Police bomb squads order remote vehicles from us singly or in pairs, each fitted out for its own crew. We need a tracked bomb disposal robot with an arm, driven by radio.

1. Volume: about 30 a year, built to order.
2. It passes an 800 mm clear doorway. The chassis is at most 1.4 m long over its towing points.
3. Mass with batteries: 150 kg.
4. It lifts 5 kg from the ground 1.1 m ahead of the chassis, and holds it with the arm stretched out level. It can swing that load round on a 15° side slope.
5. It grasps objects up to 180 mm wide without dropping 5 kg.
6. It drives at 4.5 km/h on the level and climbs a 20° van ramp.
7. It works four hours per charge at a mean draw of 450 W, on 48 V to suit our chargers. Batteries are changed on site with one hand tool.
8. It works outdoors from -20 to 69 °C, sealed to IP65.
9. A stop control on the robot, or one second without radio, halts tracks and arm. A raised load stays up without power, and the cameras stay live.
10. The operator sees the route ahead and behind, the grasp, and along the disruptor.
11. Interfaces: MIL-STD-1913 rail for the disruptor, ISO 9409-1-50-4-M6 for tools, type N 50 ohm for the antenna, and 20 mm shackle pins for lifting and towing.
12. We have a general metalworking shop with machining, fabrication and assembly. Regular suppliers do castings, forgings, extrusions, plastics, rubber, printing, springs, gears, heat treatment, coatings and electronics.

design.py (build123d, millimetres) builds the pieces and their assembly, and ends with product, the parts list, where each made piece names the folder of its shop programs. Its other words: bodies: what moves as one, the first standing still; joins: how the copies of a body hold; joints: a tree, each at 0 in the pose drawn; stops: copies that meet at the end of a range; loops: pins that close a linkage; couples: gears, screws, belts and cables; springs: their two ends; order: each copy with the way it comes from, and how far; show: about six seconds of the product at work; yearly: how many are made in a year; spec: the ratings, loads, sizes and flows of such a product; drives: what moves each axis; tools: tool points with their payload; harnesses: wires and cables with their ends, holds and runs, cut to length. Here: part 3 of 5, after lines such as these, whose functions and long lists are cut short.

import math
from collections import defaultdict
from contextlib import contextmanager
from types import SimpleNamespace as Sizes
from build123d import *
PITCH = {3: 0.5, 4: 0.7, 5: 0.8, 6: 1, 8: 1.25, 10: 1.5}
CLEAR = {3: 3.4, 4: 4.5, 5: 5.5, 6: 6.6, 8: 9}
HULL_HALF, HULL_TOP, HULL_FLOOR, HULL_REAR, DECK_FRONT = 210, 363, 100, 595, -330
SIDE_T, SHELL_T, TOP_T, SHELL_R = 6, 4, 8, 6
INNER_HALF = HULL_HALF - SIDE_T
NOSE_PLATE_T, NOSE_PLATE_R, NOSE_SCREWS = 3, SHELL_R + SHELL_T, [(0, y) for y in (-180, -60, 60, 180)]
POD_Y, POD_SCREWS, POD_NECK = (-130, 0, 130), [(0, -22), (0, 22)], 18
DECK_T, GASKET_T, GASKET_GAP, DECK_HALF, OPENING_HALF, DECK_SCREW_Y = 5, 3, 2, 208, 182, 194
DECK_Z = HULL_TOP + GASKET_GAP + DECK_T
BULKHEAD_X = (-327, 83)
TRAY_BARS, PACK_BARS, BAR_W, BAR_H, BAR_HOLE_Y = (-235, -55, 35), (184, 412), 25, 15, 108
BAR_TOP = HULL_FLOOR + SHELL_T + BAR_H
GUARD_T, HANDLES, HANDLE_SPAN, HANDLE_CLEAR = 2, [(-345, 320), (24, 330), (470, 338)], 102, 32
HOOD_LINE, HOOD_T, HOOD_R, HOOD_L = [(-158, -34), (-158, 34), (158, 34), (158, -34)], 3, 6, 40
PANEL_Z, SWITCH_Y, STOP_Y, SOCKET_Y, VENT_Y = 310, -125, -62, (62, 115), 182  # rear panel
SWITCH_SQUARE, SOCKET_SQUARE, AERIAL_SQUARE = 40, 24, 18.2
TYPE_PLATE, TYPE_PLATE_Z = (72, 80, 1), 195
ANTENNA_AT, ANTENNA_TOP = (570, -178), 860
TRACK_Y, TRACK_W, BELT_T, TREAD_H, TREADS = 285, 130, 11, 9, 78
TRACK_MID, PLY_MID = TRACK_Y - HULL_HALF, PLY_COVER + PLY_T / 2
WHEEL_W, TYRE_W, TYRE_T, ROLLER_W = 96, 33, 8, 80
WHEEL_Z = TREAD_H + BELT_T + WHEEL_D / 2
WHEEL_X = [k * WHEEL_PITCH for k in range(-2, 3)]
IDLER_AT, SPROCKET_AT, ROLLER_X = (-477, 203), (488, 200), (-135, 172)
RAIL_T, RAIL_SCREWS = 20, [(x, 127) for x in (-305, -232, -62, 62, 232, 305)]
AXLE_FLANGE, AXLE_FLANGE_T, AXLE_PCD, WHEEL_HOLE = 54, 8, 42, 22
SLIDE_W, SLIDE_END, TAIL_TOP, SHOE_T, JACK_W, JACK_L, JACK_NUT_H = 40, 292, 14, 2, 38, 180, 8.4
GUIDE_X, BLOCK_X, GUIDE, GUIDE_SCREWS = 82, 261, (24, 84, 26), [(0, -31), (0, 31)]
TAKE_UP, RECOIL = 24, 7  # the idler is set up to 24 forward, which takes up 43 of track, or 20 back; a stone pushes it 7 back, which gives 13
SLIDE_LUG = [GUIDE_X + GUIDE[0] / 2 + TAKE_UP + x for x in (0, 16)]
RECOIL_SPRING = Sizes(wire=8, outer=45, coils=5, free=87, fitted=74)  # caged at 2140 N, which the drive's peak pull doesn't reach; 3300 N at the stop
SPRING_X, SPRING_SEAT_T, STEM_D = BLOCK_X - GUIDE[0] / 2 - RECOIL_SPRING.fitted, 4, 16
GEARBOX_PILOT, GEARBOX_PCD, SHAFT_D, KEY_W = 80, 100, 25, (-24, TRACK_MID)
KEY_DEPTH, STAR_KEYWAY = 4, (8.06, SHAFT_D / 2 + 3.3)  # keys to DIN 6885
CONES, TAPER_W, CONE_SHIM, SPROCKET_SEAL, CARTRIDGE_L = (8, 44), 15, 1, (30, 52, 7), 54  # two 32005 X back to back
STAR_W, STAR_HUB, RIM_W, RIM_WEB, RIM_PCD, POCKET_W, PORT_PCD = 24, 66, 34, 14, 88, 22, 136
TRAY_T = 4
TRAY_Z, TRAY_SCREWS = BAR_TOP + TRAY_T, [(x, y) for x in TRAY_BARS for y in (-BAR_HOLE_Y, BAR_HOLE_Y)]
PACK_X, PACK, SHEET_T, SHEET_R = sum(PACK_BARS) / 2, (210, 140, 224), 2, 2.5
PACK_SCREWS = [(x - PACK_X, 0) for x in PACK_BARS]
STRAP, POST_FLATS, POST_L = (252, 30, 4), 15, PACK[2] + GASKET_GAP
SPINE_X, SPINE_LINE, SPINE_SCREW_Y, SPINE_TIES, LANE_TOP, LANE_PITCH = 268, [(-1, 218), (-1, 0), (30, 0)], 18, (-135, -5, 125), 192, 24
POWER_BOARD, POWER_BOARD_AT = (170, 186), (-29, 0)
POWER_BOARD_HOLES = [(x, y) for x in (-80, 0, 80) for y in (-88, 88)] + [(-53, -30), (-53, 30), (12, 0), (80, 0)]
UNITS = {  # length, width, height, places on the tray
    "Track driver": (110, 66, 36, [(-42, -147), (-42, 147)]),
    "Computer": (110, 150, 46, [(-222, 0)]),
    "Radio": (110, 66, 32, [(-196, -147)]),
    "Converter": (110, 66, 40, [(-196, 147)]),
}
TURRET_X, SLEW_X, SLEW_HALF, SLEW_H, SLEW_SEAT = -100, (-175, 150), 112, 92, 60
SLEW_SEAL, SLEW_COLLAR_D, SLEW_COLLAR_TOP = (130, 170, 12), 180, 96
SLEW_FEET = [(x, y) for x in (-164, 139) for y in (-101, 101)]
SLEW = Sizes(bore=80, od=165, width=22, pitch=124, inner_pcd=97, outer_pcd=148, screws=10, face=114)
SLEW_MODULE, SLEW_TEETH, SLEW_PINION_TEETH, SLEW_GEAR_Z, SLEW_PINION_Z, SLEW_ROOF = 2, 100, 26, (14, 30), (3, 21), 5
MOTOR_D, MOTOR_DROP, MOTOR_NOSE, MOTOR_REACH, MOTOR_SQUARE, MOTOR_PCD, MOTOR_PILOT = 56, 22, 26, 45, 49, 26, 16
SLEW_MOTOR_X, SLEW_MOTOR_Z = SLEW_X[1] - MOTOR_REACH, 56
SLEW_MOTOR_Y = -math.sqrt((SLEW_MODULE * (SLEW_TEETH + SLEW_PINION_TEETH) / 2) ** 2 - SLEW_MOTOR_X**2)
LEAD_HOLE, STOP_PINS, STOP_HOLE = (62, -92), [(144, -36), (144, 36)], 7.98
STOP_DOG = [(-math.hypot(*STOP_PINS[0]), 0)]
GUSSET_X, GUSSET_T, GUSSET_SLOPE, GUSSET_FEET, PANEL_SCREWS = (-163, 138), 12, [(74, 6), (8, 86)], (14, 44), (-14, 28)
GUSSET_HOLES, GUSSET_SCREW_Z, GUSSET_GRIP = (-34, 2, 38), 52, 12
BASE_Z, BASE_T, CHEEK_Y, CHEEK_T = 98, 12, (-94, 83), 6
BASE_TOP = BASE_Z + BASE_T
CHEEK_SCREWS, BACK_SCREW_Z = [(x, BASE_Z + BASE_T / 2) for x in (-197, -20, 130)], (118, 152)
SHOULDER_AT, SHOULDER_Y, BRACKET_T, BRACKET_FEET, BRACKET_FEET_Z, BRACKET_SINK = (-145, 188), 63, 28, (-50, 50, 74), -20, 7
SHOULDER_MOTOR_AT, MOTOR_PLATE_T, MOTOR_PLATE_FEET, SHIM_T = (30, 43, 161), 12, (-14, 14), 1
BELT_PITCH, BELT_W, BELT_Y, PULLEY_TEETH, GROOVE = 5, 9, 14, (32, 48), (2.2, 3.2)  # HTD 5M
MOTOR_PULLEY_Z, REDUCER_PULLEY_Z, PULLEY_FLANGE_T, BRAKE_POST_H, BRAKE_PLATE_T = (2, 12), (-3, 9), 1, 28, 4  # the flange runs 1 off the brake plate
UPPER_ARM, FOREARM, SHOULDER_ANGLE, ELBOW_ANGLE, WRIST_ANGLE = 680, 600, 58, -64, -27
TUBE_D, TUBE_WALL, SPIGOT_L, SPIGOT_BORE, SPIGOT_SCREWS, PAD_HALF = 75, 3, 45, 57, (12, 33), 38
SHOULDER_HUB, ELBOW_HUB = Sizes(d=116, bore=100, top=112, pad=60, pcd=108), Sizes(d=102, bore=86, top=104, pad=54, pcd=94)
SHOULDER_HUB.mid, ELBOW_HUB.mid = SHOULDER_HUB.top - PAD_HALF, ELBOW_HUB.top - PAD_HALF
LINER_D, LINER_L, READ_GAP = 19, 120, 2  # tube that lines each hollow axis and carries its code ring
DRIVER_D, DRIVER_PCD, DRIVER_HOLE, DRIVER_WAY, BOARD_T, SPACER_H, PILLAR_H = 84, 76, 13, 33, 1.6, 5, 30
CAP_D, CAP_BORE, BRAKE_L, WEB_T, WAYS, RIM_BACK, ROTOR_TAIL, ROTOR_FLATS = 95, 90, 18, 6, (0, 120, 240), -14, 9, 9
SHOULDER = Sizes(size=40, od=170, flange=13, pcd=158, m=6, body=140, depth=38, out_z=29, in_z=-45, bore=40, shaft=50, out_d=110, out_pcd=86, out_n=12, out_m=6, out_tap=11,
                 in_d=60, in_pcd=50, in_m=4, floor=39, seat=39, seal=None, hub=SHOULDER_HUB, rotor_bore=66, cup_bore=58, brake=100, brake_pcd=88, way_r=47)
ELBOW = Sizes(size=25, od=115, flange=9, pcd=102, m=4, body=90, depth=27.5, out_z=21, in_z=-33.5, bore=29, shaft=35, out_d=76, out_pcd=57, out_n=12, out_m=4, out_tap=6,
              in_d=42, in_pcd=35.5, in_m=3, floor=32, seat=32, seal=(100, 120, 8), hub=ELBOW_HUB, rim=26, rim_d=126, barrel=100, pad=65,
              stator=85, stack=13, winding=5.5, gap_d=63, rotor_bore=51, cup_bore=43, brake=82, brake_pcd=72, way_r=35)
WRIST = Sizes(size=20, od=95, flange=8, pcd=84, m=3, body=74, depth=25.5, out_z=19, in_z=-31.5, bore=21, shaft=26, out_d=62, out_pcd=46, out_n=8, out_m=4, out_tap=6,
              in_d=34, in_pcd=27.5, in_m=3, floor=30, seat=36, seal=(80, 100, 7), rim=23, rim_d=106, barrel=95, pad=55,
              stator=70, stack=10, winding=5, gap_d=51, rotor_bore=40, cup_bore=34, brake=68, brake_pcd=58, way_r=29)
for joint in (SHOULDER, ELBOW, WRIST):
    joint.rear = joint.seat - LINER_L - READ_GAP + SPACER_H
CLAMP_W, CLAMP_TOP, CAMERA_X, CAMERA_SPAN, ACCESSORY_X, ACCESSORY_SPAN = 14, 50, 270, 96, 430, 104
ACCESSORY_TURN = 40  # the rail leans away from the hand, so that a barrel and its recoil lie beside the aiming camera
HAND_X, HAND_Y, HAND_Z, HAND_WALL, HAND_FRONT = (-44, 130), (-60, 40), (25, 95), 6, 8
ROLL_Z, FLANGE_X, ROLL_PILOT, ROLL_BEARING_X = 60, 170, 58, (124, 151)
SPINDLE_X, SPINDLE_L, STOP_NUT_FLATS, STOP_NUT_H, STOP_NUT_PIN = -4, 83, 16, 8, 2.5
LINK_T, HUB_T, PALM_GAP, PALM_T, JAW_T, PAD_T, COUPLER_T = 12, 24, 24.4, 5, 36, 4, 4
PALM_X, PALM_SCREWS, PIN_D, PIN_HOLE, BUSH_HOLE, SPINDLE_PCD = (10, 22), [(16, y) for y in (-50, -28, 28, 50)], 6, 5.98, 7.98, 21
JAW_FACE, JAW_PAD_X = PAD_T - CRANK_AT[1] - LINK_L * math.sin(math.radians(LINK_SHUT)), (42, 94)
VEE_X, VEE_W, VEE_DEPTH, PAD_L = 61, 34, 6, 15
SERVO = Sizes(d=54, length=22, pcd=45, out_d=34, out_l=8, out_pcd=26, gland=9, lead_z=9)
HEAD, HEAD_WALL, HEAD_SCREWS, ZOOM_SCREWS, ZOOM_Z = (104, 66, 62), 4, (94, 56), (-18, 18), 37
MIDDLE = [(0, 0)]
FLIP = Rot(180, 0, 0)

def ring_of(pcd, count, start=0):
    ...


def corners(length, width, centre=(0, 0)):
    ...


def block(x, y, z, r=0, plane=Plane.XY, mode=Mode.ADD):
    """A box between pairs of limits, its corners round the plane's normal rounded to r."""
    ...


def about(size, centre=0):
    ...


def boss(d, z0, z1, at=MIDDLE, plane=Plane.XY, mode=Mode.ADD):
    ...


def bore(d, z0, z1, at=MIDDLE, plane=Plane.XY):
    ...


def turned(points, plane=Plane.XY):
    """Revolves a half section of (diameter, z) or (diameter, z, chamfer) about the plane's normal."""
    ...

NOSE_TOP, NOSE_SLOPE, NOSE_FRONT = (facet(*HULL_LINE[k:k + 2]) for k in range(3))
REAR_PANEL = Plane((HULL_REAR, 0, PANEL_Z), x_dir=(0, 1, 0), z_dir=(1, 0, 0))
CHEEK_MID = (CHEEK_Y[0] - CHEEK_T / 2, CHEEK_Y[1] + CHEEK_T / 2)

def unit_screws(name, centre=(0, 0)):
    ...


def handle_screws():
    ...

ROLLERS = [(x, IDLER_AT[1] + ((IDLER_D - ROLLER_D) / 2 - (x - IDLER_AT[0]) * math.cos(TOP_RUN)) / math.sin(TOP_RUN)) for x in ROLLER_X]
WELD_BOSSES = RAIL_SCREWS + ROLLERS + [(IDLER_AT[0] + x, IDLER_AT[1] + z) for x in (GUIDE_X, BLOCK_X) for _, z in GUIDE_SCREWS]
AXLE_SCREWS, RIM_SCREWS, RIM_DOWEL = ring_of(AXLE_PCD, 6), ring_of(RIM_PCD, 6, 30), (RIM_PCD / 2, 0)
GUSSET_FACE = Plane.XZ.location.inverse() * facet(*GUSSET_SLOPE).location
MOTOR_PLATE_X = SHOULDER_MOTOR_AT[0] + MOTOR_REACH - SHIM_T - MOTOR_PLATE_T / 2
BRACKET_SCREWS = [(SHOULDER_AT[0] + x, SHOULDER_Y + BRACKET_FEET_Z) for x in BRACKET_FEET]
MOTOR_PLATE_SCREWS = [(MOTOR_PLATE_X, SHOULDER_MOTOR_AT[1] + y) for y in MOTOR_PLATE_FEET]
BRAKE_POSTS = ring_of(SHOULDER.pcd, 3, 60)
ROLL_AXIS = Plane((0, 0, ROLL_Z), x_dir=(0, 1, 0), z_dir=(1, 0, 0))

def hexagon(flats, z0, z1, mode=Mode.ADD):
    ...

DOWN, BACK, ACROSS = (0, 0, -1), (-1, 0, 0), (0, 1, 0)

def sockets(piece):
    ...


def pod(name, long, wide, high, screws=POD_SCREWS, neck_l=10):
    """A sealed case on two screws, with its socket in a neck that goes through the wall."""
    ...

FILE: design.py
def make_aiming_camera():
    with BuildPart() as camera:
        pod("Aiming camera", 112, 46, 36, [(x, 0) for x in about(CAMERA_SPAN)], 16)
        turned([(0, 56), (30, 56), (30, 66, 1), (24, 66), (20, 62), (0, 63)], Plane((0, 0, 19), z_dir=(1, 0, 0)))
    return camera.part


def make_firing_unit():
    with BuildPart() as case:  # its socket and arming plug stand out through the elbow's cover
        block((-30, 18), about(40), (-12, 0), 5)
        turned([(0, 0), (22, 0), (22, 7), (19, 7), (19, 14, 1), (0, 14)])
        sockets("Firing unit")
    return case.part


def make_gripper_camera():
    with BuildPart() as camera:
        turned([(0, -40), (22, -40), (22, 0), (26, 0), (26, 5, 1), (18, 5), (16, 3), (0, 4)])
        sockets("Gripper camera")
    return camera.part


def flange_socket(name):
    with BuildPart() as socket:  # with its screw cap
        block(about(32), about(32), (0, 3), 3)
        turned([(0, -18), (22, -18), (22, 8), (25, 8), (25, 22, 1.5), (0, 22)])
        bore(CLEAR[3], 0, 3, corners(SOCKET_SQUARE, SOCKET_SQUARE))
        sockets(name)
    return socket.part


def make_charge_socket():
    return flange_socket("Charge socket")


def make_tether_socket():
    return flange_socket("Tether socket")


def make_main_switch():
    with BuildPart() as switch:
        block(about(52), about(52), (0, 4), 5)
        turned([(0, -40), (40, -40), (40, 4), (34, 4), (34, 12), (0, 12)])
        block(about(10), about(40), (12, 26), 3)
        bore(CLEAR[4], 0, 4, corners(SWITCH_SQUARE, SWITCH_SQUARE))
    return switch.part


def make_emergency_stop_button():
    with BuildPart() as button:
        turned([(0, -40), (21, -40), (21, -14), (22, -14), (22, 0), (30, 0), (30, 8), (20, 8), (20, 16), (40, 16), (40, 28, 4), (0, 29)])
    return button.part


def make_vent():
    with BuildPart() as vent:
        hexagon(17, 0, 6)
        boss(12, -10, 0)
        bore(6, -10, 3)
    return vent.part


def make_antenna_socket():
    with BuildPart() as socket:
        block(about(25.4), about(25.4), (0, 2), 2)
        turned([(0, -12), (13.5, -12), (13.5, 2), (16, 2), (16, 18), (0, 18)])
        bore(CLEAR[3], 0, 2, corners(AERIAL_SQUARE, AERIAL_SQUARE))
        sockets("Antenna socket")
    return socket.part


def make_antenna():
    top = ANTENNA_TOP - HULL_TOP
    with BuildPart() as whip:
        turned([(0, 18), (16, 18), (16, 7), (21, 7, 1), (21, 32), (12, 38), (12, 70), (15, 72), (14, top, 3), (0, top)])
    return whip.part


# ---------------------------------------------------------------- list of pieces

SHEET, BILLET, STRONG, STAINLESS, STEEL = "aluminium 5052-H32", "aluminium 6061-T6", "aluminium 7075-T6", "stainless steel 303", "alloy steel 42CrMo4"
BLUE, NAVY, BLACK, GREY, BRONZE_GREY, PALE, BARE = "#2f6fc4 paint", "#101c33 paint", "#2b2d31 paint", "#5b5c5f paint", "#55504d paint", "#b9bcc2 paint", "aluminium"
BLACK_ANODISED, GREY_ANODISED, BLUE_ANODISED = "#2b2d31 anodised aluminium", "#5b5c5f anodised aluminium", "#24508e anodised aluminium"
PIECES = {}


def made(material, finish, *names):
    PIECES.update({name: {"folder": name.lower().replace(" ", "_"), "material": material, "finish": finish} for name in names})


def bought(name, what, grams=None, material=None, finish=None, threads=None, **more):
    PIECES[name] = {"bought": what, **{k: v for k, v in dict(grams=grams, material=material, finish=finish, threads=threads).items() if v}, **more}


def female(m, z0, z1, at=MIDDLE, pitch=None):
    return [{"male": False, "d": m, "pitch": pitch or PITCH[m], "from": [x, y, z0], "to": [x, y, z1]} for x, y in at]


def male(m, z0, z1, pitch=None):
    return [{**female(m, z0, z1, pitch=pitch)[0], "male": True}]


made(SHEET, BLUE, "Hull side", "Nose sheet", "Belly", "Top plate", "Bulkhead", "Turret deck", "Battery hatch", "Track guard", "Panel hood")
made(BILLET, BLUE, "Floor bar", "Weld boss")
made(SHEET, PALE, "Nose plate")
made(SHEET, NAVY, "Side panel")
made(SHEET, BARE, "Electronics tray", "Battery tray", "Battery strap", "Cable spine", "Brake plate", "Slip ring stay", "Belt shim", "Type plate")
made(SHEET, BRONZE_GREY, "Left cheek", "Right cheek", "Turret roof", "Turret back")
made(SHEET, BLACK, "Shoulder cover", "Hub cover", "Camera shroud", "Hand cover", "Pan lid")
made(BILLET, GREY_ANODISED, "Road wheel", "Idler wheel", "Sprocket rim", "Gusset", "Slew housing")
made(BILLET, BLACK_ANODISED, "Carrier rail", "Shaft cartridge", "Turret base", "Joint cap", "Upper arm tube", "Forearm tube", "Forearm clamp",
     "Mast foot", "Mast tube", "Mast collar", "Pan base", "Camera yoke", "Camera housing", "Camera lid")
made(BILLET, BARE, "Motor plate", "Cable liner", "Roll motor plate", "Battery post")
made(STRONG, BARE, "Shoulder bracket", "Motor pulley", "Reducer pulley", "Elbow rotor shaft", "Wrist rotor shaft")
made(BILLET, BLUE_ANODISED, "Tension block")
made(STRONG, BLUE_ANODISED, "Idler slide")
made(STRONG, BLACK_ANODISED, "Sprocket star", "Shoulder hub", "Elbow hub", "Elbow housing", "Wrist housing", "Hand body", "Roll housing", "Roll shaft", "Palm", "Jaw")
made(STRONG, BARE, "Palm plate", "Finger crank", "Finger link", "Coupler")
made(STAINLESS, "stainless steel", "Stub axle", "Roller axle", "Axle retainer", "Sprocket retainer", "Spring guide", "Spindle stop nut")
made("stainless steel 304", "stainless steel", "Slide shoe")
made("spring steel", BLUE, "Recoil spring")
made(STEEL, "blackened steel", "Sprocket shaft", "Slew gear", "Slew pinion", "Roll gear", "Roll pinion", "Glass breaker")
made("phosphor bronze", "bronze", "Crosshead", "Slide guide")
PIECES["Crosshead"]["threads"] = [{"male": False, "d": 10, "pitch": PITCH[10], "from": [-7, 0, 0], "to": [7, 0, 0]}]
made("acetal (POM)", "#3a3b3e plastic", "Return roller", "Hub cap")
made("PA12", "#c4c4c0 plastic", "Camera bar")
made("rubber CR", "#66655f rubber", "Track")
made("rubber CR", "#4c4d4f rubber", "Road tyre", "Idler tyre")
made("rubber CR", "black rubber", "Jaw pad")
made("rubber EPDM", "black rubber", "Cable bung")
made("foam", "black rubber", "Deck gasket", "Hatch gasket", "Battery pad")  # closed-cell EPDM
made("FR4", "green", "Power board", "Joint driver")

for name, what in {"Jack screw": f"ISO4017 M10x{JACK_L}", "Jam nut": "ISO4032 M10", "Slide washer": "ISO7089 M10", "Cap O ring": "ORING 90x1.5"}.items():
    bought(name, what)
for name, size in {"Finger pin": "6x35", "Coupler pin": "6x20", "Flange dowel": "6x16", "Tilt pin": "6x12", "Stop pin": "8x16", "Rim dowel": "6x40"}.items():
    bought(name, f"ISO2338 {size}", None, STAINLESS, "stainless steel")
for name, what in {"Wheel circlip": "bore circlip DIN 472 42 x 1.75", "Shaft circlip": "shaft circlip DIN 471 25 x 1.2", "Roll circlip": "shaft circlip DIN 471 40 x 1.75"}.items():
    bought(name, what, None, "spring steel", "blackened steel", flexible=True)
for name, what, grams in (("Sprocket seal", "30 x 52 x 7", 17), ("Turret seal", "130 x 170 x 12", 170), ("Elbow seal", "100 x 120 x 8", 50), ("Wrist seal", "80 x 100 x 7", 36)):
    bought(name, f"NBR lip seal {what}", grams, "rubber NBR", "black rubber")
bought("Sprocket key", "round-ended key 8 x 7 x 25 to DIN 6885", 10, "steel C45", "steel")
bought("Roll key", "round-ended key 4 x 4 x 10 to DIN 6885", 1, "steel C45", "steel")
bought("Link bush", "sintered bronze bush 6 x 8 x 12", 2, "sintered bronze", "bronze")
bought("Pinion bush", "sintered bronze bush 8 x 10 x 8", 2, "sintered bronze", "bronze")
bought("Stop nut pin", "slotted spring pin ISO 8752 2.5 x 16, heavy duty, 4.38 kN", 0.4, "spring steel", "steel", flexible=True)
bought("Cone shim", "shim ring 25 x 35 x 1 to DIN 988", 4, "spring steel", "steel")
bought("Thumb screw", "knurled thumb screw M6 x 16 to DIN 653, stainless", 21, STAINLESS, "stainless steel", male(6, 0, -16))
bought("Gasket ring", "spacer ring 5.3 x 9 x 2, stainless", 0.7, STAINLESS, "steel")
bought("Lid seal washer", "self-centring bonded seal washer for M5, 10 x 1, stainless with an NBR lip", 0.4, STAINLESS, "steel")
bought("Cap seal washer", "self-centring bonded seal washer for M3, 7.5 x 1, stainless with an NBR lip", 0.2, STAINLESS, "steel")
bought("Track ply", "endless woven aramid band 120 x 1, 2485 long, dipped for bonding to rubber", 370, "fabric", "#66655f rubber")
bought("Short standoff", "male-female hexagon standoff M3 x 5 + 6, stainless", 1, STAINLESS, "steel", male(3, 0, -6) + female(3, SPACER_H, 0.5))
bought("Tall standoff", "male-female hexagon standoff M3 x 30 + 5, stainless", 6, STAINLESS, "steel", male(3, 0, -5) + female(3, PILLAR_H, PILLAR_H - 7))
bought("Brake post", "male-female hexagon standoff M5 x 28 + 8, stainless", 13, STAINLESS, "steel", male(5, 0, -8) + female(5, BRAKE_POST_H, BRAKE_POST_H - 11))
bought("Handle", "bow handle, 102 centres, M5, anodised aluminium", 55, BILLET, BARE, female(5, 0, 10, [(x, 0) for x in about(HANDLE_SPAN)]))
bought("Accessory rail", "accessory rail MIL-STD-1913, 160 long, anodised", 60, BILLET, GREY)
bought("Shoulder belt", "toothed belt HTD 555-5M-9, 5 mm pitch", 20, "rubber CR", "black rubber")
bought("Code ring", "encoder ring 34 x 19 x 4, bore H8, sintered neodymium N42SH for 150 C, magnetised across", 19, "neodymium magnet", "nickel")
bought("Cable bush", "rubber cable grommet 13 x 4 x 8", 1, "rubber EPDM", "black rubber")
bought("Axis grommet", "slit rubber cable grommet 13 x 4 x 5", 1, "rubber EPDM", "black rubber")
bought("Neck grommet", "rubber sealing grommet 22 x 18 x 10", 2, "rubber EPDM", "black rubber")
bought("Tie mount", "cable tie mount 13 x 13 for bonding", None, "PA6", "black plastic")
bought("Camera window", "coated glass window 40 x 2", 6, "glass", "clear")
bought("Battery pack", "lithium-ion battery pack 48 V 21 Ah, 1000 Wh, of military wide-temperature cells for -40 to 85 C, with protection board, fuse, thermistor and handle", 9000, "aluminium case", "#3d4636 paint")
bought("Track driver", "brushless servo driver 48 V 20 A, 45 A peak, CAN, brake output, for -40 to 85 C", 380, "aluminium", BLACK)
bought("Computer", "fanless embedded computer 12 V 25 W with Ethernet switch, video inputs, lamp outputs and inertial sensor, for -40 to 85 C", 950, "aluminium", GREY)
bought("Radio", "digital network radio 8 W, powered over Ethernet, for an outside antenna, for -40 to 85 C", 300, "aluminium", "#3d4636 paint")
bought("Converter", "DC converter 120 W, 48 V to 12 V 10 A, full load to 100 C at its base plate", 450, "aluminium", BARE)
bought("Driving camera", "sealed wide-angle camera 12 V 2 W, supply and video on one pair", 110, "aluminium", BLACK)
bought("Aiming camera", "sealed aiming camera 12 V 3 W, supply and video on one pair, looped through", 220, "aluminium", GREY)
bought("Firing unit", "isolated two-channel firing unit for disruptors, 48 V 10 W, CAN looped through, with sealed socket and arming plug", 70, "aluminium", BLACK, male(22, 7, 0, 1.5))
bought("Gripper camera", "sealed bullet camera 22 x 45 with lamp ring, 12 V 2 W, supply and video on one pair", 35, "aluminium", BLACK)
bought("Zoom camera", "30x zoom camera block 12 V 4 W", 260, "aluminium", BLACK, [{"male": False, "d": 3, "pitch": 0.5, "from": [x, 29, ZOOM_Z], "to": [x, 22, ZOOM_Z]} for x in ZOOM_SCREWS])
bought("Head lamp", "sealed LED lamp 12 V 5 W", 80, "aluminium", BLACK)
bought("Intercom", "sealed loudspeaker 2 W and microphone", 70, "aluminium", BLACK)
bought("Charge socket", "circular flange socket, shell 14, 2 poles 13 A, with cap", 45, "aluminium", "#5a5a3c paint")
bought("Tether socket", "circular flange socket, shell 14, 4 poles Ethernet, with cap", 45, "aluminium", "#5a5a3c paint")
bought("Main switch", "rotary battery switch 60 V 63 A, flange mount", 160, "PA6-GF30", "black plastic")
bought("Emergency stop button", "emergency stop button 22 mm, 40 mm head, twist to release, 1 NC 60 V 2 A", 50, "PA6-GF30", "#c0281e plastic", male(22, 0, -14, 1.5))
bought("Button nut", "panel nut M22 x 1.5", 6, STAINLESS, "steel", female(22, 0, 4, pitch=1.5))
bought("Vent", "membrane breather vent M12 x 1.5", 12, STAINLESS, "steel", male(12, 0, -10, 1.5))
bought("Vent nut", "panel nut M12 x 1.5", 4, STAINLESS, "steel", female(12, 0, 4, pitch=1.5))
bought("Antenna socket", "type N flange socket 50 ohm, SMA behind", 35, STAINLESS, "steel", male(16, 18, 6, 1.06))
bought("Antenna", "glass-fibre whip antenna 490 long, type N plug", 160, "glass fibre", BLACK, female(16, 7, 18, pitch=1.06))


def unit(what, finish, *parts):
    """The parts of one bought unit: name, grams and threads of each."""
    for name, grams, *threads in parts:
        bought(name, what, grams, "steel", finish, *threads)


unit("deep groove ball bearing 6004-2RS C4, 20 x 42 x 12, sealed, 9.4 kN", "steel", ("Wheel bearing inner", 22), ("Wheel bearing outer", 47))
unit("tapered roller bearing 32005 X, cone and cup, 25 x 47 x 15", "steel", ("Sprocket bearing cone", 70), ("Sprocket bearing cup", 45))
unit("thin section bearing 40 x 52 x 7, radial, sealed, 3.4 kN", "steel", ("Roll bearing inner", 16), ("Roll bearing outer", 17))
unit("bolted crossed roller bearing 80 x 165 x 22, static 50.9 kN", "steel", ("Slew bearing outer", 1479),
     ("Slew bearing inner", 1121, female(5, SLEW.width, 0, ring_of(SLEW.inner_pcd, SLEW.screws))))
unit("brushless planetary gear motor 48 V 750 W, 20 to 1, 150 rpm, 42 N m, with encoder and parking brake 4 N m", BLACK,
     ("Track motor", 6600, female(8, -SIDE_T, -22, ring_of(GEARBOX_PCD, 4, 45))), ("Track motor output", 450))

unit("brushless right-angle planetary gear motor 48 V 80 W 2 A, 256 to 1, 25 N m, 40 N m for seconds, with Hall sensors and spring brake 0.3 N m", BLACK,
     ("Turret motor", 1700), ("Turret motor output", 60, female(4, 0, -7, ring_of(MOTOR_PCD, 6))))
unit("brushless right-angle planetary gear motor 48 V 150 W 3.7 A, 8 to 1, 2.4 N m, 3.6 N m for seconds, with Hall sensors", BLACK,
     ("Shoulder motor", 1750), ("Shoulder motor output", 60, female(4, 0, -7, ring_of(MOTOR_PCD, 6))))
unit("brushless planetary gear motor 32 mm, 48 V 30 W, 159 to 1, 5 N m, 7.5 N m for seconds, with brake 0.1 N m, absolute encoder and CAN driver", "steel",
     ("Roll motor", 290, female(3, 0, -6, ring_of(26, 4, 45))), ("Roll motor shaft", 12))
unit("brushless planetary gear motor 28 mm, 48 V 30 W, 30 to 1, 2 N m, lead screw M10 x 1.5 of bare steel with plain lithium grease, on thrust bearings, with encoder and CAN driver", "steel",
     ("Gripper motor", 230, female(3, 0, -6, ring_of(SPINDLE_PCD, 4, 45))), ("Gripper lead screw", 45, male(10, SPINDLE_L, 20)))
unit("capsule slip ring 22 mm, 6 ways of 2 A", "black plastic", ("Slip ring", 20), ("Slip ring stub", 5))
unit("sealed servo actuator 54 x 30, 12 V 5 W, 1.5 N m, with absolute encoder, CAN driver, 6-way slip ring, IP67 socket and potted output cable", BLACK,
     ("Camera actuator", 130, female(3, 0, -SERVO.length, ring_of(SERVO.pcd, 4, 45))), ("Camera actuator output", 30, female(3, SERVO.out_l, SERVO.out_l - 7, ring_of(SERVO.out_pcd, 4, 45))))
for name, j, torque, grams in (("Shoulder", SHOULDER, (294, 451, 647), (4600, 1350, 550)), ("Elbow", ELBOW, (67, 108, 176), (1428, 420, 190)), ("Wrist", WRIST, (40, 49, 92), (938, 276, 120))):
    ratings = "{} N m at 2000 rpm in, {} N m average, {} N m peak".format(*torque)
    unit(f"hollow strain wave reducer size {j.size} with crossed roller output bearing, 160 to 1, {ratings}, bore {j.bore}", "grey steel", (f"{name} reducer", grams[0]),
         (f"{name} reducer output", grams[1], female(j.out_m, j.out_z, j.out_z - j.out_tap, ring_of(j.out_pcd, j.out_n))),
         (f"{name} reducer input", grams[2], female(j.in_m, j.in_z, j.in_z + 4.5, ring_of(j.in_pcd, 6))))
for name, j, torque, grams in (("Elbow", ELBOW, 1.4, (336, 120)), ("Wrist", WRIST, 0.75, (195, 72))):
    motor = f"frameless brushless motor kit 48 V, {j.stator} x {j.stack}, {torque} N m at 3 A, potted, with Hall board and leads"
    bought(f"{name} stator", motor, grams[0], "laminated steel and potted copper", "copper")
    bought(f"{name} rotor", motor, grams[1], "steel ring with neodymium magnets", "nickel")
for name, j, holding, grams in (("Shoulder", SHOULDER, 3, 420), ("Elbow", ELBOW, 1.5, 300), ("Wrist", WRIST, 0.8, 200)):
    unit(f"hollow spring-applied brake {holding} N m, 48 V 6 W, {j.brake} x {BRAKE_L}", "zinc steel",
         (f"{name} brake", grams, female(3, 0, 7, ring_of(DRIVER_PCD, 3, 60)) if j.brake > DRIVER_PCD else None), (f"{name} brake disc", 12))


# ---------------------------------------------------------------- where each copy goes, in the order of assembly

PLACES, BODIES, FRAMES = defaultdict(list), defaultdict(list, hull=[]), {}
JOINS, JOINTS, COUPLES, LOOPS, STOPS, SPRINGS, BENCHES = [], [], [], [], [], [], [[]]
TIES = {}
WORLD, OUT, AHEAD = Location(), (0, 0, 1), (1, 0, 0)


def point(frame, *local):
    return [round(v, 4) for v in (frame * Pos(*local)).position]


def direction(frame, local=OUT):
    return [round(v, 6) for v in (frame * Pos(*local)).position - frame.position]


def frame_at(origin, x_dir, z_dir):
    return Location(Plane(origin, x_dir=x_dir, z_dir=z_dir))


def place(piece, at, body):
    PLACES[piece].append(at)
    copy = f"{piece}-{len(PLACES[piece])}"
    BODIES[body].append(copy)
    FRAMES[copy] = at
    return copy


def step(copies, at, way=OUT, travel=150, **more):
    BENCHES[-1].append({"put": copies, **(more or {"from": direction(at, way), "travel": travel})})
    return copies


def fit(piece, at, body, way=OUT, travel=150, join=(), **more):
    """One copy that comes in along its own direction way; join is how it is joined, and to which copies."""
    copy, = step([place(piece, at, body)], at, way, travel, **more)
    JOINS.extend([copy, other, join[0]] for other in join[1:])
    return copy


def fit_all(piece, at, points, body, travel=40, **more):
    return step([place(piece, at * Pos(x, y), body) for x, y in points], at, OUT, travel, **more)


def screws(kind, m, length, at, points, body, strong=False, lock="thread lock", **more):
    """Screws whose heads bear on the XY plane of at: A2-70, or 12.9 in zinc flake where their clamping carries a joint's torque."""
    piece = f"{kind} screw M{m}x{length}{' class 12.9' * strong} with {lock}"
    material, finish = (STEEL, "zinc steel") if strong else ("stainless steel 304", "stainless steel")
    bought(piece, f"{dict(Cap='ISO4762', Button='ISO7380', Set='ISO4026')[kind]} M{m}x{length}", material=material, finish=finish)
    return fit_all(piece, at, points, body, length + 5, **more)


def from_below(points):
    return [(x, -y) for x, y in points]


@contextmanager
def aside(name, at, way=OUT, travel=200, **more):
    """A group that is built on the bench and then comes in as one."""
    BENCHES.append([])
    yield
    steps = BENCHES.pop()
    BENCHES[-1].append({"group": name, "steps": steps})
    step([f"@{name}"], at, way, travel, **more)


def hinge(name, on, at, moves=None, axis=OUT, **more):
    JOINTS.append({"name": name, "type": "hinge", "on": on, "moves": moves or name, "at": point(at, 0, 0, 0), "axis": direction(at, axis), **more})


def side_frame(s, x, z):
    """On the hull's side s (-1 left, 1 right): z outward, y up."""
    return frame_at((x, s * HULL_HALF, z), (-s, 0, 0), (0, s, 0))


def upright(y):
    """For plates that are drawn in the hull's side view; their thickness runs toward -y."""
    return Pos(0, y, 0) * Rot(90, 0, 0)


REAR, TRAY, TURRET = REAR_PANEL.location, Pos(0, 0, TRAY_Z), Pos(TURRET_X, 0, DECK_Z)


def through_deck(s, x, z):
    """The way of a small part from the inside of a hull side to the deck's opening."""
    return {"path": [[0, -100 * s, 0], [0, 0, 230 - z], [TURRET_X - x, 0, 0], [0, 0, 200]]}


def screws_from_inside(kind, m, length, s, points):  # each with sealant under its head, as have all flanges and fittings on the hull; it is not drawn
    for x, z in points:
        screws(kind, m, length, side_frame(s, x, z) * Pos(0, 0, -SIDE_T) * FLIP, MIDDLE, "hull", **through_deck(s, x, z))


def weld_hull():  # TIG, in a jig
    belly = fit("Belly", WORLD, "hull")
    fit("Panel hood", Pos(HULL_REAR + HOOD_L / 2, 0, PANEL_Z) * Rot(0, 0, 90), "hull", (0, -1, 0), join=("weld", belly))
    for x in TRAY_BARS + PACK_BARS:
        fit("Floor bar", Pos(x, 0, BAR_TOP - BAR_H), "hull", travel=300, join=("weld", belly))
    nose = fit("Nose sheet", WORLD, "hull", BACK, join=("weld", belly))
    walls = [fit("Bulkhead", Plane.YZ.location * Pos(0, HULL_FLOOR + SHELL_T, x), "hull", ACROSS, 300, ("weld", belly)) for x in BULKHEAD_X]
    sides = []
    for word, s in (("left", -1), ("right", 1)):
        with aside(f"{word} side", side_frame(s, 0, 0)):
            sides.append(fit("Hull side", upright(s * INNER_HALF + SIDE_T * (s > 0)), "hull", join=("weld", belly, nose, *walls)))
            bosses = fit_all("Weld boss", side_frame(s, 0, 0) * Pos(0, 0, -SIDE_T) * FLIP, [(-s * x, -z) for x, z in WELD_BOSSES], "hull")
            JOINS.extend([copy, sides[-1], "weld"] for copy in bosses)
    fit("Top plate", Pos(0, 0, HULL_TOP - TOP_T), "hull", join=("weld", belly, nose, *sides, *walls))


def dress_hull():
    for s in (-1, 1):
        outside = side_frame(s, 0, 0)
        fit("Track guard", upright(s * HULL_HALF + GUARD_T * (s > 0)), "hull", (0, 0, -s))
        fit_all("Handle", outside * Pos(0, 0, GUARD_T), [(-s * x, z) for x, z in HANDLES], "hull")
        screws_from_inside("Button", 5, 16, s, handle_screws())
    fit("Nose plate", WORLD, "hull", BACK)
    screws("Button", 4, 8, NOSE_SLOPE.offset(NOSE_PLATE_T).location, NOSE_SCREWS, "hull")
    pods = [(piece, NOSE_TOP.location * Pos(0, y), 10) for piece, y in zip(("Head lamp", "Intercom", "Head lamp"), POD_Y[::-1])]
    for piece, at, length in pods + [("Driving camera", NOSE_FRONT.offset(NOSE_PLATE_T).location, 14), ("Driving camera", REAR * Rot(0, 0, 90), 10)]:
        fit(piece, at, "hull")
        screws("Cap", 4, length, at * Pos(0, 0, 6), POD_SCREWS, "hull")


def fit_rear_panel():
    fit("Main switch", REAR * Pos(SWITCH_Y, 0), "hull")
    screws("Button", 4, 8, REAR * Pos(SWITCH_Y, 0, 4), corners(SWITCH_SQUARE, SWITCH_SQUARE), "hull")
    for piece, y in zip(("Tether socket", "Charge socket"), SOCKET_Y):
        fit(piece, REAR * Pos(y, 0), "hull")
        screws("Button", 3, 8, REAR * Pos(y, 0, 3), corners(SOCKET_SQUARE, SOCKET_SQUARE), "hull")
    for piece, nut, y in (("Emergency stop button", "Button nut", STOP_Y), ("Vent", "Vent nut", VENT_Y)):
        fit(piece, REAR * Pos(y, 0), "hull")
        fit(nut, REAR * Pos(y, 0, -SHELL_T) * FLIP, "hull", path=[[-200, 0, 0], [0, -y / 2, 0], [0, 0, 150]])
    fit("Type plate", REAR * Pos(0, TYPE_PLATE_Z - PANEL_Z), "hull", join=("glue", "Belly-1"))
    aerial = Pos(*ANTENNA_AT, HULL_TOP)
    fit("Antenna socket", aerial, "hull")
    TIES["Aerial"] = [fit("Tie mount", REAR * Pos(y, z, -SHELL_T) * FLIP, "hull", join=("glue", "Belly-1"), path=[[-200, 0, 0], [0, 0, 200]]) for y, z in ((-140, -50), (-38, -70))]
    screws("Button", 3, 8, aerial * Pos(0, 0, 2), corners(AERIAL_SQUARE, AERIAL_SQUARE), "hull")


def retain(piece, at, body):
    fit(piece, at, body)
    screws("Cap", 8, 20, at * Pos(0, 0, 5), MIDDLE, body)


def fit_axle(at, body="hull"):
    axle = fit("Stub axle", at, body)
    screws("Cap", 6, 20, at * Pos(0, 0, RAIL_T + AXLE_FLANGE_T), AXLE_SCREWS, body, strong=True)
    return axle


def fit_wheel(name, kind, at, axle, body="hull"):
    middle = at * Pos(0, 0, TRACK_MID)
    with aside(name, at):
        hub = fit(f"{kind} wheel", middle, name)
        tyres = [fit(f"{kind} tyre", middle * turn * Pos(0, 0, WHEEL_W / 2 - TYRE_W), name, join=("glue", hub)) for turn in (WORLD, FLIP)]
        for z in (0, -12):
            inner, outer = step([place("Wheel bearing inner", middle * Pos(0, 0, z), body), place("Wheel bearing outer", middle * Pos(0, 0, z), name)], at, DOWN)
            JOINS.extend([[outer, hub, "press"], [inner, axle, "press"]])
        fit("Wheel circlip", middle * Pos(0, 0, -13.8), name, DOWN)
    retain("Axle retainer", middle * Pos(0, 0, 12), body)
    fit("Hub cap", middle * Pos(0, 0, WHEEL_W / 2 - 6), name, join=("snap", hub))
    hinge(name, body, middle, axis=OUT if at.position.Y < 0 else DOWN)
    return tyres[0]


def rearward(s, centre):
    """On the hull's side s: z outward, x to the rear."""
    return side_frame(s, *centre) * Rot(0, 0, 90 + 90 * s)


def fit_sprocket(name, s):
    at = rearward(s, SPROCKET_AT)
    middle = at * Pos(0, 0, TRACK_MID)
    step([place("Track motor", side_frame(s, *SPROCKET_AT), "hull"), place("Track motor output", at, name)], at, path=[[0, -40 * s, 0], [-200, 0, 0], [0, 0, 300]])
    outer, inner = at * Pos(0, 0, CONES[1]) * FLIP, at * Pos(0, 0, CONES[0])
    with aside(f"{name} cartridge", at):  # the shaft stands on its outer end while each cone is pressed on, and the cups go in beforehand, so no roller takes the press
        shaft = fit("Sprocket shaft", at, name)
        fit("Sprocket bearing cone", outer, name, join=("press", shaft))
        with aside(f"{name} cups", at, DOWN):
            case = fit("Shaft cartridge", at, "hull")
            for seat in (outer, inner):
                fit("Sprocket bearing cup", seat, "hull", DOWN, join=("press", case))
        fit("Sprocket bearing cone", inner, name, DOWN, join=("press", shaft))
        fit("Cone shim", at * Pos(0, 0, CONES[0] - CONE_SHIM), name, DOWN)
        fit("Shaft circlip", at * Pos(0, 0, CONES[0] - CONE_SHIM - 1.22), name, DOWN)
        fit("Sprocket seal", at * Pos(0, 0, CARTRIDGE_L - SPROCKET_SEAL[2]), "hull", join=("press", case))
        for w in KEY_W:
            fit("Sprocket key", at * Pos(SHAFT_D / 2 - KEY_DEPTH, 0, w), name, AHEAD)
    screws("Cap", 8, 30, at * Pos(0, 0, 12), ring_of(GEARBOX_PCD, 4, 45), "hull")
    with aside(f"{name} sprocket", at):
        star = fit("Sprocket star", middle, name)
        fit("Rim dowel", middle * Pos(*RIM_DOWEL, -20), name, join=("press", star))
        for turn in (FLIP, WORLD):
            rim = fit("Sprocket rim", middle * turn * Pos(0, 0, STAR_W / 2), name)
            screws("Cap", 6, 25, FRAMES[rim] * Pos(0, 0, RIM_WEB), RIM_SCREWS, name)
    retain("Sprocket retainer", middle * Pos(0, 0, 18), name)
    hinge(name, "hull", middle, axis=(0, 0, -s))
    return star


def fit_tensioner(word, at):
    """Turning the jack screw sets the slide, and the jam nut on its lug locks it; both ride back against the caged spring."""
    body, joint, back = f"{word} slide", f"{word} recoil", BLOCK_X + GUIDE[0] / 2
    jack = at * Pos(0, 0, JACK_W) * Rot(0, 90, 0) * Rot(0, 0, 30)
    fit_all("Slide shoe", at, [(GUIDE_X, 0), (BLOCK_X, 0)], "hull")
    with aside(f"{word} tensioner", at):
        anchor = fit("Tension block", at * Pos(BLOCK_X, 0), "hull")
        spring = fit("Recoil spring", jack * Pos(0, 0, SPRING_X), "hull", DOWN)
        guide = fit("Spring guide", jack * Pos(0, 0, SPRING_X), body, DOWN)
        washer = fit("Slide washer", jack * Pos(0, 0, back), body)
        fit("Jack screw", jack * Pos(0, 0, back + 2), body, travel=JACK_L + 5)
        for x in (SPRING_X - SPRING_SEAT_T - JACK_NUT_H, SLIDE_LUG[1]):
            fit("Jam nut", jack * Pos(0, 0, x), body, DOWN)
        fit("Idler slide", at, body, BACK, 220)
        axle = fit_axle(at, body)
    fit("Slide guide", at * Pos(GUIDE_X, 0), "hull")
    screws("Cap", 8, 35, at * Pos(0, 0, GUIDE[2] - 8.5), [(x, y) for x in (GUIDE_X, BLOCK_X) for _, y in GUIDE_SCREWS], "hull")
    JOINTS.append({"name": joint, "type": "slide", "on": "hull", "moves": body, "at": point(jack, 0, 0, SPRING_X), "axis": direction(jack), "range": [0, RECOIL]})
    STOPS.extend({"joint": joint, "at": end, "between": [copy, anchor]} for end, copy in ((0, washer), (RECOIL, guide)))
    SPRINGS.append({"copy": spring, "from": ["hull", point(jack, 0, 0, SPRING_X + RECOIL_SPRING.fitted)], "to": [body, point(jack, 0, 0, SPRING_X)]})
    return fit_wheel(f"{word} idler", "Idler", at, axle, body)


def fit_running_gear(word, s):
    star = fit_sprocket(f"{word} track", s)
    outside = side_frame(s, 0, 0)
    with aside(f"{word} rail", outside):
        fit("Carrier rail", outside, "hull")
        axles = [fit_axle(side_frame(s, x, WHEEL_Z)) for x in WHEEL_X]
    screws("Cap", 8, 30, outside * Pos(0, 0, RAIL_T - 8.5), RAIL_SCREWS, "hull")
    runners = {f"{word} idler": fit_tensioner(word, rearward(s, IDLER_AT))}
    for k, axle in enumerate(axles, 1):
        name = f"{word} wheel {k}"
        runners[name] = fit_wheel(name, "Road", FRAMES[axle], axle)
    for k, centre in enumerate(ROLLERS, 1):
        name, at = f"{word} roller {k}", side_frame(s, *centre)
        screws("Set", 8, 35, at * Pos(0, 0, 16), MIDDLE, "hull")
        fit("Roller axle", at, "hull")
        runners[name] = fit("Return roller", at * Pos(0, 0, TRACK_MID), name)
        retain("Axle retainer", at * Pos(0, 0, TRACK_MID + (ROLLER_W + 1) / 2), "hull")
        hinge(name, "hull", FRAMES[runners[name]], axis=(0, 0, -s))
    ply = fit("Track ply", upright(s * TRACK_Y), "hull", in_place="wound")
    track = fit("Track", upright(s * TRACK_Y), "hull", join=("overmould", ply), in_place="wound")
    COUPLES.extend({"follows": name, "drive": f"{word} track", "between": [copy, star], "belt": track} for name, copy in runners.items())


def fit_electrics():
    with aside("electronics", TRAY, travel=300):
        fit("Electronics tray", TRAY * Pos(0, 0, -TRAY_T), "hull")
        for name, (*_, centres) in UNITS.items():
            fit_all(name, TRAY, centres, "hull", 100)
            screws("Button", 4, 8, TRAY * Pos(0, 0, 3), [p for centre in centres for p in unit_screws(name, centre)], "hull")
        board = TRAY * Pos(*POWER_BOARD_AT)
        fit_all("Short standoff", board, POWER_BOARD_HOLES, "hull")
        fit("Power board", board * Pos(0, 0, SPACER_H), "hull")
        screws("Button", 3, 5, board * Pos(0, 0, SPACER_H + BOARD_T), POWER_BOARD_HOLES, "hull")
    screws("Cap", 6, 16, TRAY, TRAY_SCREWS, "hull")
    spine = Pos(SPINE_X, 0, BAR_TOP)
    fit("Cable spine", spine * Rot(0, 0, 90), "hull", travel=300)
    screws("Cap", 6, 16, spine * Pos(PACK_X - SPINE_X, SPINE_SCREW_Y, SHEET_T), PACK_SCREWS, "hull")


PACK_FLOORS = [Pos(PACK_X, y, BAR_TOP + SHEET_T) for y in about(2 * BAR_HOLE_Y)]


def fit_battery_trays():
    for floor in PACK_FLOORS:
        tray = fit("Battery tray", floor * Pos(0, 0, -SHEET_T) * Rot(0, 0, 90), "hull", travel=300)
        fit("Battery pad", floor, "hull", travel=300, join=("glue", tray))
        screws("Set", 6, 25, floor * Pos(0, 0, 12), PACK_SCREWS, "hull")
        fit_all("Battery post", floor, PACK_SCREWS, "hull", 300)


def fit_batteries():  # they lift straight out through the hatch; a hand then reaches the fuses through the bulkhead's window
    for floor in PACK_FLOORS:
        fit("Battery pack", floor * Pos(0, 0, GASKET_GAP), "hull", travel=600)
        fit("Battery strap", floor * Pos(0, 0, POST_L), "hull", travel=30)
        fit_all("Thumb screw", floor * Pos(0, 0, POST_L + STRAP[2]), PACK_SCREWS, "hull", 20)


def fit_driver(seat, j, body, output, hub):
    """Liner and code ring on a joint's output, and the driver board that reads the ring."""
    liner = fit("Cable liner", seat * Pos(0, 0, j.seat), output, travel=220, join=("glue", hub))
    rear = seat * Pos(0, 0, j.rear) * FLIP
    fit("Code ring", rear * Pos(0, 0, SPACER_H - READ_GAP - 4), output, travel=30, join=("glue", liner))
    fit_all("Short standoff", rear, ring_of(DRIVER_PCD, 3, 60), body, 20)
    driver = fit("Joint driver", rear * Pos(0, 0, SPACER_H), body, travel=30)
    board = FRAMES[driver] * Pos(0, 0, BOARD_T)
    fit("Axis grommet", board * Pos(0, 0, -BOARD_T - 1), body, travel=20, join=("press", driver))
    if j.seal:
        fit_all("Tall standoff", board, ring_of(DRIVER_PCD, 3, 60), body)
    else:
        screws("Button", 3, 5, board, ring_of(DRIVER_PCD, 3, 60), body)


def fit_reducer(name, seat, link, body, output):
    rotor = f"{name.lower()} rotor"
    parts = [place(f"{name} reducer", seat, body), place(f"{name} reducer output", link, output), place(f"{name} reducer input", seat, rotor)]
    step(parts, seat)
    hinge(rotor, body, seat, axis=OUT if direction(seat)[1] > 0 else DOWN)
    COUPLES.append({"follows": rotor, "drive": name.lower(), "ratio": -160, "between": [parts[2], parts[1]], "unit": True})


def fit_brake(name, j, seat, clocked, body):
    step([place(f"{name} brake", seat * Pos(0, 0, j.rear), body), place(f"{name} brake disc", clocked * Pos(0, 0, j.rear), f"{name.lower()} rotor")], seat, DOWN)
    screws("Cap", 3, 20, seat * Pos(0, 0, j.rear + 4) * FLIP, from_below(ring_of(j.brake_pcd, 3, 35)), body)


def fit_angle_motor(name, at, phase, body, output, shims=()):
    step([place(f"{name} motor", at, body), place(f"{name} motor output", at * Rot(0, 0, phase), output)], at, AHEAD)
    for turn in shims:
        fit("Belt shim", at * Pos(MOTOR_REACH - SHIM_T, 0, -MOTOR_DROP) * Rot(0, 90, 0) * Rot(0, 0, turn), body, AHEAD, 30)
    screws("Cap", 4, 16, at * Pos(MOTOR_REACH + 6, 0, -MOTOR_DROP) * Rot(0, 90, 0), corners(MOTOR_SQUARE, MOTOR_SQUARE), body)
    hinge(output, body, at, axis=DOWN)
    return at * Rot(0, 0, phase)


def link_frame(x, y, z, rise, s):
    """On a pitch axis: x along a link that points forward and rises by that angle, z toward side s."""
    return frame_at((x, y, z), (-math.cos(math.radians(rise)), 0, math.sin(math.radians(rise))), (0, s, 0))


SHOULDER_SEAT = TURRET * link_frame(SHOULDER_AT[0], SHOULDER_Y, SHOULDER_AT[1], 180, 1)
UPPER = link_frame(*SHOULDER_SEAT.position, SHOULDER_ANGLE, 1)
ELBOW_SEAT = link_frame(*(UPPER * Pos(UPPER_ARM, 0, SHOULDER_HUB.mid + ELBOW.rear + PAD_HALF)).position, SHOULDER_ANGLE + 180, -1)
FORE = link_frame(*ELBOW_SEAT.position, SHOULDER_ANGLE + ELBOW_ANGLE, -1)
WRIST_SEAT = FORE * Pos(FOREARM, 0, ELBOW_HUB.mid - WRIST.rear - PAD_HALF) * Rot(0, 0, 180)
HAND = link_frame(*WRIST_SEAT.position, SHOULDER_ANGLE + ELBOW_ANGLE + WRIST_ANGLE, -1)
ROLL = HAND * ROLL_AXIS.location
GRIPPER = HAND * Pos(FLANGE_X, 0, ROLL_Z) * Rot(90, 0, 0)
CAMERA_BAR = HAND * Pos(0, HAND_Y[0], ROLL_Z) * Rot(90, 0, 0)
SLEW_AXIS = Sizes(seat=BASE_TOP + 2, rear=-DECK_T, seal=None)


def fit_pedestal():
    seat, inner = TURRET * Pos(0, 0, SLEW_SEAT), ring_of(SLEW.inner_pcd, SLEW.screws)
    housing = fit("Slew housing", TURRET, "hull")
    TIES["Slew gear"] = fit("Tie mount", TURRET * frame_at((LEAD_HOLE[0], 6 - SLEW_HALF, 24), DOWN, ACROSS), "hull", AHEAD, join=("glue", housing))  # it holds the motor's lead off the teeth
    for x, y in STOP_PINS:  # they stop the turret 9 degrees past its range, before its bus winds up
        fit("Stop pin", TURRET * Pos(x, y, BASE_Z - 17), "hull", join=("press", housing))
    step([place("Slew bearing outer", seat, "hull"), place("Slew bearing inner", seat, "turret")], seat)
    screws("Cap", 5, 25, seat * Pos(0, 0, SLEW.width - 5.4), ring_of(SLEW.outer_pcd, SLEW.screws), "hull", strong=True)
    fit("Turret seal", TURRET * Pos(0, 0, SLEW_COLLAR_TOP - SLEW_SEAL[2]), "hull", join=("press", housing))
    gear = fit("Slew gear", TURRET, "turret", DOWN)
    screws("Cap", 5, 20, seat * Pos(0, 0, -10) * FLIP, inner, "turret", strong=True)
    mesh = math.degrees(math.atan2(SLEW_MOTOR_Y, SLEW_MOTOR_X))
    phase = mesh + 180 + (mesh * SLEW_TEETH - 180) / SLEW_PINION_TEETH
    output = fit_angle_motor("Turret", TURRET * Pos(SLEW_MOTOR_X, SLEW_MOTOR_Y, SLEW_MOTOR_Z - MOTOR_DROP) * FLIP, -phase, "hull", "slew pinion")
    pinion = fit("Slew pinion", output, "slew pinion")
    screws("Cap", 4, 16, output * Pos(0, 0, 10), ring_of(MOTOR_PCD, 6), "slew pinion", strong=True)
    COUPLES.append({"follows": "slew pinion", "drive": "turret", "ratio": -SLEW_TEETH / SLEW_PINION_TEETH, "between": [pinion, gear]})
    under = TURRET * Pos(0, 0, -DECK_T) * FLIP
    deck = fit("Turret deck", Pos(0, 0, DECK_Z - DECK_T), "hull", DOWN)
    TIES["Turret motor"] = fit("Tie mount", under * Pos(78, -18), "hull", join=("glue", deck))
    screws("Cap", 8, 20, under, SLEW_FEET, "hull")
    for s in (-1, 1):
        for x in GUSSET_X:
            gusset = fit("Gusset", TURRET * frame_at((x, s * SLEW_HALF, 0), (0, s, 0), (s, 0, 0)), "hull", AHEAD)
            screws("Cap", 5, 20, FRAMES[gusset] * Pos(GUSSET_GRIP, GUSSET_SCREW_Z) * Rot(0, 90, 0), MIDDLE, "hull")
        screws("Cap", 5, 16, under, [(x, -s * (SLEW_HALF + y)) for x in GUSSET_X for y in GUSSET_FEET], "hull")


def fit_side_panels():
    for s in (-1, 1):
        face = TURRET * frame_at((0, s * SLEW_HALF, 0), (0, s, 0), (s, 0, 0)) * GUSSET_FACE
        normal = Vector(direction(face))
        fit("Side panel", frame_at(face.position + normal * SHEET_T / 2, AHEAD, normal * -s), "hull", (0, 0, -s), 25)
        screws("Button", 4, 10, frame_at(face.position + normal * SHEET_T, AHEAD, normal), [(x, -s * u) for x in GUSSET_X for u in PANEL_SCREWS], "hull")


def fit_turret():
    under = TURRET * Pos(0, 0, BASE_Z + 4) * FLIP
    with aside("turret frame", TURRET):
        base = fit("Turret base", TURRET, "turret")
        fit("Stop pin", TURRET * Pos(*STOP_DOG[0], SLEW_H + 1), "turret", DOWN, join=("press", base))
        fit("Shoulder bracket", SHOULDER_SEAT, "turret", (0, -1, 0))
        screws("Cap", 8, 20, TURRET * Pos(0, 0, BASE_Z + BRACKET_SINK) * FLIP, from_below(BRACKET_SCREWS), "turret")
        fit("Motor plate", TURRET * Pos(MOTOR_PLATE_X, *SHOULDER_MOTOR_AT[1:]) * Plane.YZ.location, "turret", ACROSS)
        screws("Cap", 5, 20, under, from_below(MOTOR_PLATE_SCREWS), "turret")
    screws("Cap", 5, 20, TURRET * Pos(0, 0, SLEW_SEAT + SLEW.width + 10), ring_of(SLEW.inner_pcd, SLEW.screws), "turret", strong=True)
    for name, y in (("Shoulder motor", -40), ("Turret bus", -70)):
        TIES[name] = fit("Tie mount", TURRET * Pos(-50, y, BASE_TOP), "turret", join=("glue", base))
    fit_driver(TURRET, SLEW_AXIS, "hull", "turret", base)
    clocked = SHOULDER_SEAT * Rot(0, 0, 15)
    fit_reducer("Shoulder", clocked, UPPER, "turret", "upper arm")
    screws("Cap", SHOULDER.m, 25, clocked * Pos(0, 0, SHOULDER.flange), ring_of(SHOULDER.pcd, 12), "turret", strong=True)
    output = fit_angle_motor("Shoulder", TURRET * Pos(SHOULDER_MOTOR_AT) * Rot(90, 0, 0) * Pos(0, 0, MOTOR_DROP), 0, "turret", "motor pulley", (0, 180))
    small = fit("Motor pulley", output, "motor pulley")
    screws("Cap", 4, 12, output * Pos(0, 0, 6), ring_of(MOTOR_PCD, 6), "motor pulley")
    large = fit("Reducer pulley", clocked * Pos(0, 0, SHOULDER.in_z) * FLIP, "shoulder rotor")
    screws("Cap", 4, 12, FRAMES[large] * Pos(0, 0, 8), ring_of(SHOULDER.in_pcd, 6), "shoulder rotor")
    belt = fit("Shoulder belt", TURRET * upright(BELT_Y), "turret", in_place="wound")  # an endless belt, slipped on before the shims go in
    COUPLES.append({"follows": "motor pulley", "drive": "shoulder rotor", "between": [small, large], "belt": belt})
    back = SHOULDER_SEAT * Pos(0, 0, -BRACKET_T) * FLIP
    fit_all("Brake post", back, BRAKE_POSTS, "turret")
    fit("Brake plate", SHOULDER_SEAT * Pos(0, 0, SHOULDER.rear + BRAKE_L), "turret", DOWN)
    screws("Button", 5, 10, back * Pos(0, 0, BRAKE_POST_H + BRAKE_PLATE_T), BRAKE_POSTS, "turret")
    fit_brake("Shoulder", SHOULDER, SHOULDER_SEAT, clocked, "turret")
    fit_cheek("Right cheek", 1)


def fit_cheek(piece, s):
    middle = CHEEK_MID[s > 0]
    fit(piece, TURRET * upright(middle), "turret", (0, 0, -s))
    screws("Button", 5, 16, TURRET * frame_at((0, middle + s * CHEEK_T / 2, 0), AHEAD, (0, s, 0)), [(x, -s * z) for x, z in CHEEK_SCREWS], "turret")


def screw_tube(frame, pad, middle, body):
    for turn in (WORLD, FLIP):
        screws("Button", 5, 10, frame * Pos(pad, 0, middle) * turn * Pos(0, 0, TUBE_D / 2), [(x, 0) for x in SPIGOT_SCREWS], body)


def fit_bung(name, h, link, body):
    at = link * Pos(h.bore / 2 + 1, 0, h.mid) * Rot(0, 90, 0)
    fit("Cable bung", at, body, join=("press", f"{name} hub-1"), path=[direction(link, (-h.bore / 2, 0, 0)), direction(link, (0, 0, h.top))])


def fit_limb(name, piece, j, link, body):
    with aside(f"{body} tube", link):
        hub = fit(f"{name} hub", link, body)
        tube = fit(piece, link * Pos(j.hub.pad, 0, j.hub.mid), body, AHEAD, join=("glue", hub))
        screw_tube(link, j.hub.pad, j.hub.mid, body)
    screws("Cap", j.out_m, j.floor - j.out_z + j.out_tap - 1, link * Pos(0, 0, j.floor), ring_of(j.out_pcd, j.out_n), body, strong=True)
    return hub, tube


def fit_drive(name, j, seat, link, tube, body, output):
    rotor, motor, clocked = f"{name.lower()} rotor", seat * Pos(0, 0, j.in_z - 2.5), seat * Rot(0, 0, 15)
    with aside(f"{name.lower()} drive", seat, BACK):
        housing = fit(f"{name} housing", seat, body, join=("glue", tube))
        fit(f"{name} stator", motor, body, join=("glue", housing))
        with aside(f"{name.lower()} reducer and rotor", seat):
            fit_reducer(name, clocked, link, body, output)
            shaft = fit(f"{name} rotor shaft", clocked, rotor, DOWN)
            screws("Cap", 3, 8, clocked * Pos(0, 0, j.in_z - 4) * FLIP, ring_of(j.in_pcd, 6), rotor)
            fit(f"{name} rotor", motor, rotor, DOWN, join=("glue", shaft))
        screws("Cap", j.m, 16, clocked * Pos(0, 0, j.flange), ring_of(j.pcd, 12), body, strong=True)
        fit(f"{name} seal", seat * Pos(0, 0, j.rim - j.seal[2]), body, join=("press", housing))
        fit_brake(name, j, seat, clocked, body)
    screw_tube(seat, j.pad, j.rear + PAD_HALF, body)


def round_forearm(x, turn):
    """On the forearm's middle line: z along it, y turned from upright toward the robot's right."""
    return FORE * frame_at((x, 0, ELBOW_HUB.mid), OUT, AHEAD) * Rot(0, 0, turn)


def fit_arm():
    hub, tube = fit_limb("Shoulder", "Upper arm tube", SHOULDER, UPPER, "upper arm")
    fit_driver(SHOULDER_SEAT, SHOULDER, "turret", "upper arm", hub)
    fit_drive("Elbow", ELBOW, ELBOW_SEAT, FORE, tube, "upper arm", "forearm")
    hub, tube = fit_limb("Elbow", "Forearm tube", ELBOW, FORE, "forearm")
    fit_driver(ELBOW_SEAT, ELBOW, "upper arm", "forearm", hub)
    mounts = ((CAMERA_X, CAMERA_SPAN, 0), (ACCESSORY_X, ACCESSORY_SPAN, ACCESSORY_TURN))
    for middle, span, turn in mounts:
        for x in about(span, middle):
            clamp = fit("Forearm clamp", round_forearm(x, turn), "forearm", travel=FOREARM - x, join=("clamp", tube))
            screws("Cap", 4, 20, FRAMES[clamp] * Pos(10, -51) * Rot(0, 90, 0), MIDDLE, "forearm")
    fit_drive("Wrist", WRIST, WRIST_SEAT, HAND, tube, "forearm", "hand")
    hand = fit("Hand body", HAND, "hand")
    screws("Cap", WRIST.out_m, 16, HAND * Pos(0, 0, WRIST.floor), ring_of(WRIST.out_pcd, WRIST.out_n), "hand", strong=True)
    fit_driver(WRIST_SEAT, WRIST, "forearm", "hand", hand)
    for driver, body in (("Joint driver-3", "upper arm"), ("Joint driver-4", "forearm")):  # these grip the bus where it comes out of its tube
        fit("Axis grommet", FRAMES[driver] * Pos(DRIVER_WAY, 0, -1), body, travel=20, join=("press", driver))
    fit_bung("Shoulder", SHOULDER_HUB, UPPER, "upper arm")
    fit_bung("Elbow", ELBOW_HUB, FORE, "forearm")
    camera, rail = (round_forearm(x, turn) * Rot(-90, 0, 0) for x, _, turn in mounts)
    fit("Neck grommet", camera * Pos(0, 0, TUBE_D / 2 - 5.5), "forearm", join=("press", tube))
    fit("Camera shroud", camera, "forearm")
    for piece, at, seat, length, span in (("Aiming camera", camera * Pos(0, 0, SHEET_T), 6, 16, CAMERA_SPAN), ("Accessory rail", rail, 4, 12, ACCESSORY_SPAN)):
        top = FRAMES[fit(piece, at * Pos(0, 0, CLAMP_TOP) * Rot(0, 0, -90), "forearm")]
        screws("Cap", 4, length, top * Pos(0, 0, seat), [(x, 0) for x in about(span)], "forearm")


def fit_link(piece, at, body, ends, way):
    with aside(body, at, way):
        link = fit(piece, at, body)
        for seat in (at, at * FLIP, *[at * Pos(x, y, -LINK_T / 2) for x, y in ends]):  # reamed once they are in
            fit("Link bush", seat, body, join=("press", link))


def fit_palm():
    axis = GRIPPER * Plane.YZ.location
    fit("Palm", GRIPPER, "gripper")
    step([place("Gripper motor", axis * Pos(0, 0, SPINDLE_X), "gripper"), place("Gripper lead screw", axis * Pos(0, 0, SPINDLE_X), "lead screw")], axis, DOWN)
    screws("Cap", 3, 20, axis * Pos(0, 0, 11), ring_of(SPINDLE_PCD, 4, 45), "gripper")

VEE_SLOPE = math.degrees(math.atan2(VEE_DEPTH, VEE_W / 2))
PAD_SEATS = [Pos(JAW_PAD_X[1] - PAD_L / 2, JAW_FACE), *[Pos(VEE_X, JAW_FACE + VEE_DEPTH) * Rot(0, 0, -s * VEE_SLOPE) * Pos(s * (PAD_L / 2 + 2.8), 0) for s in (-1, 1)]]
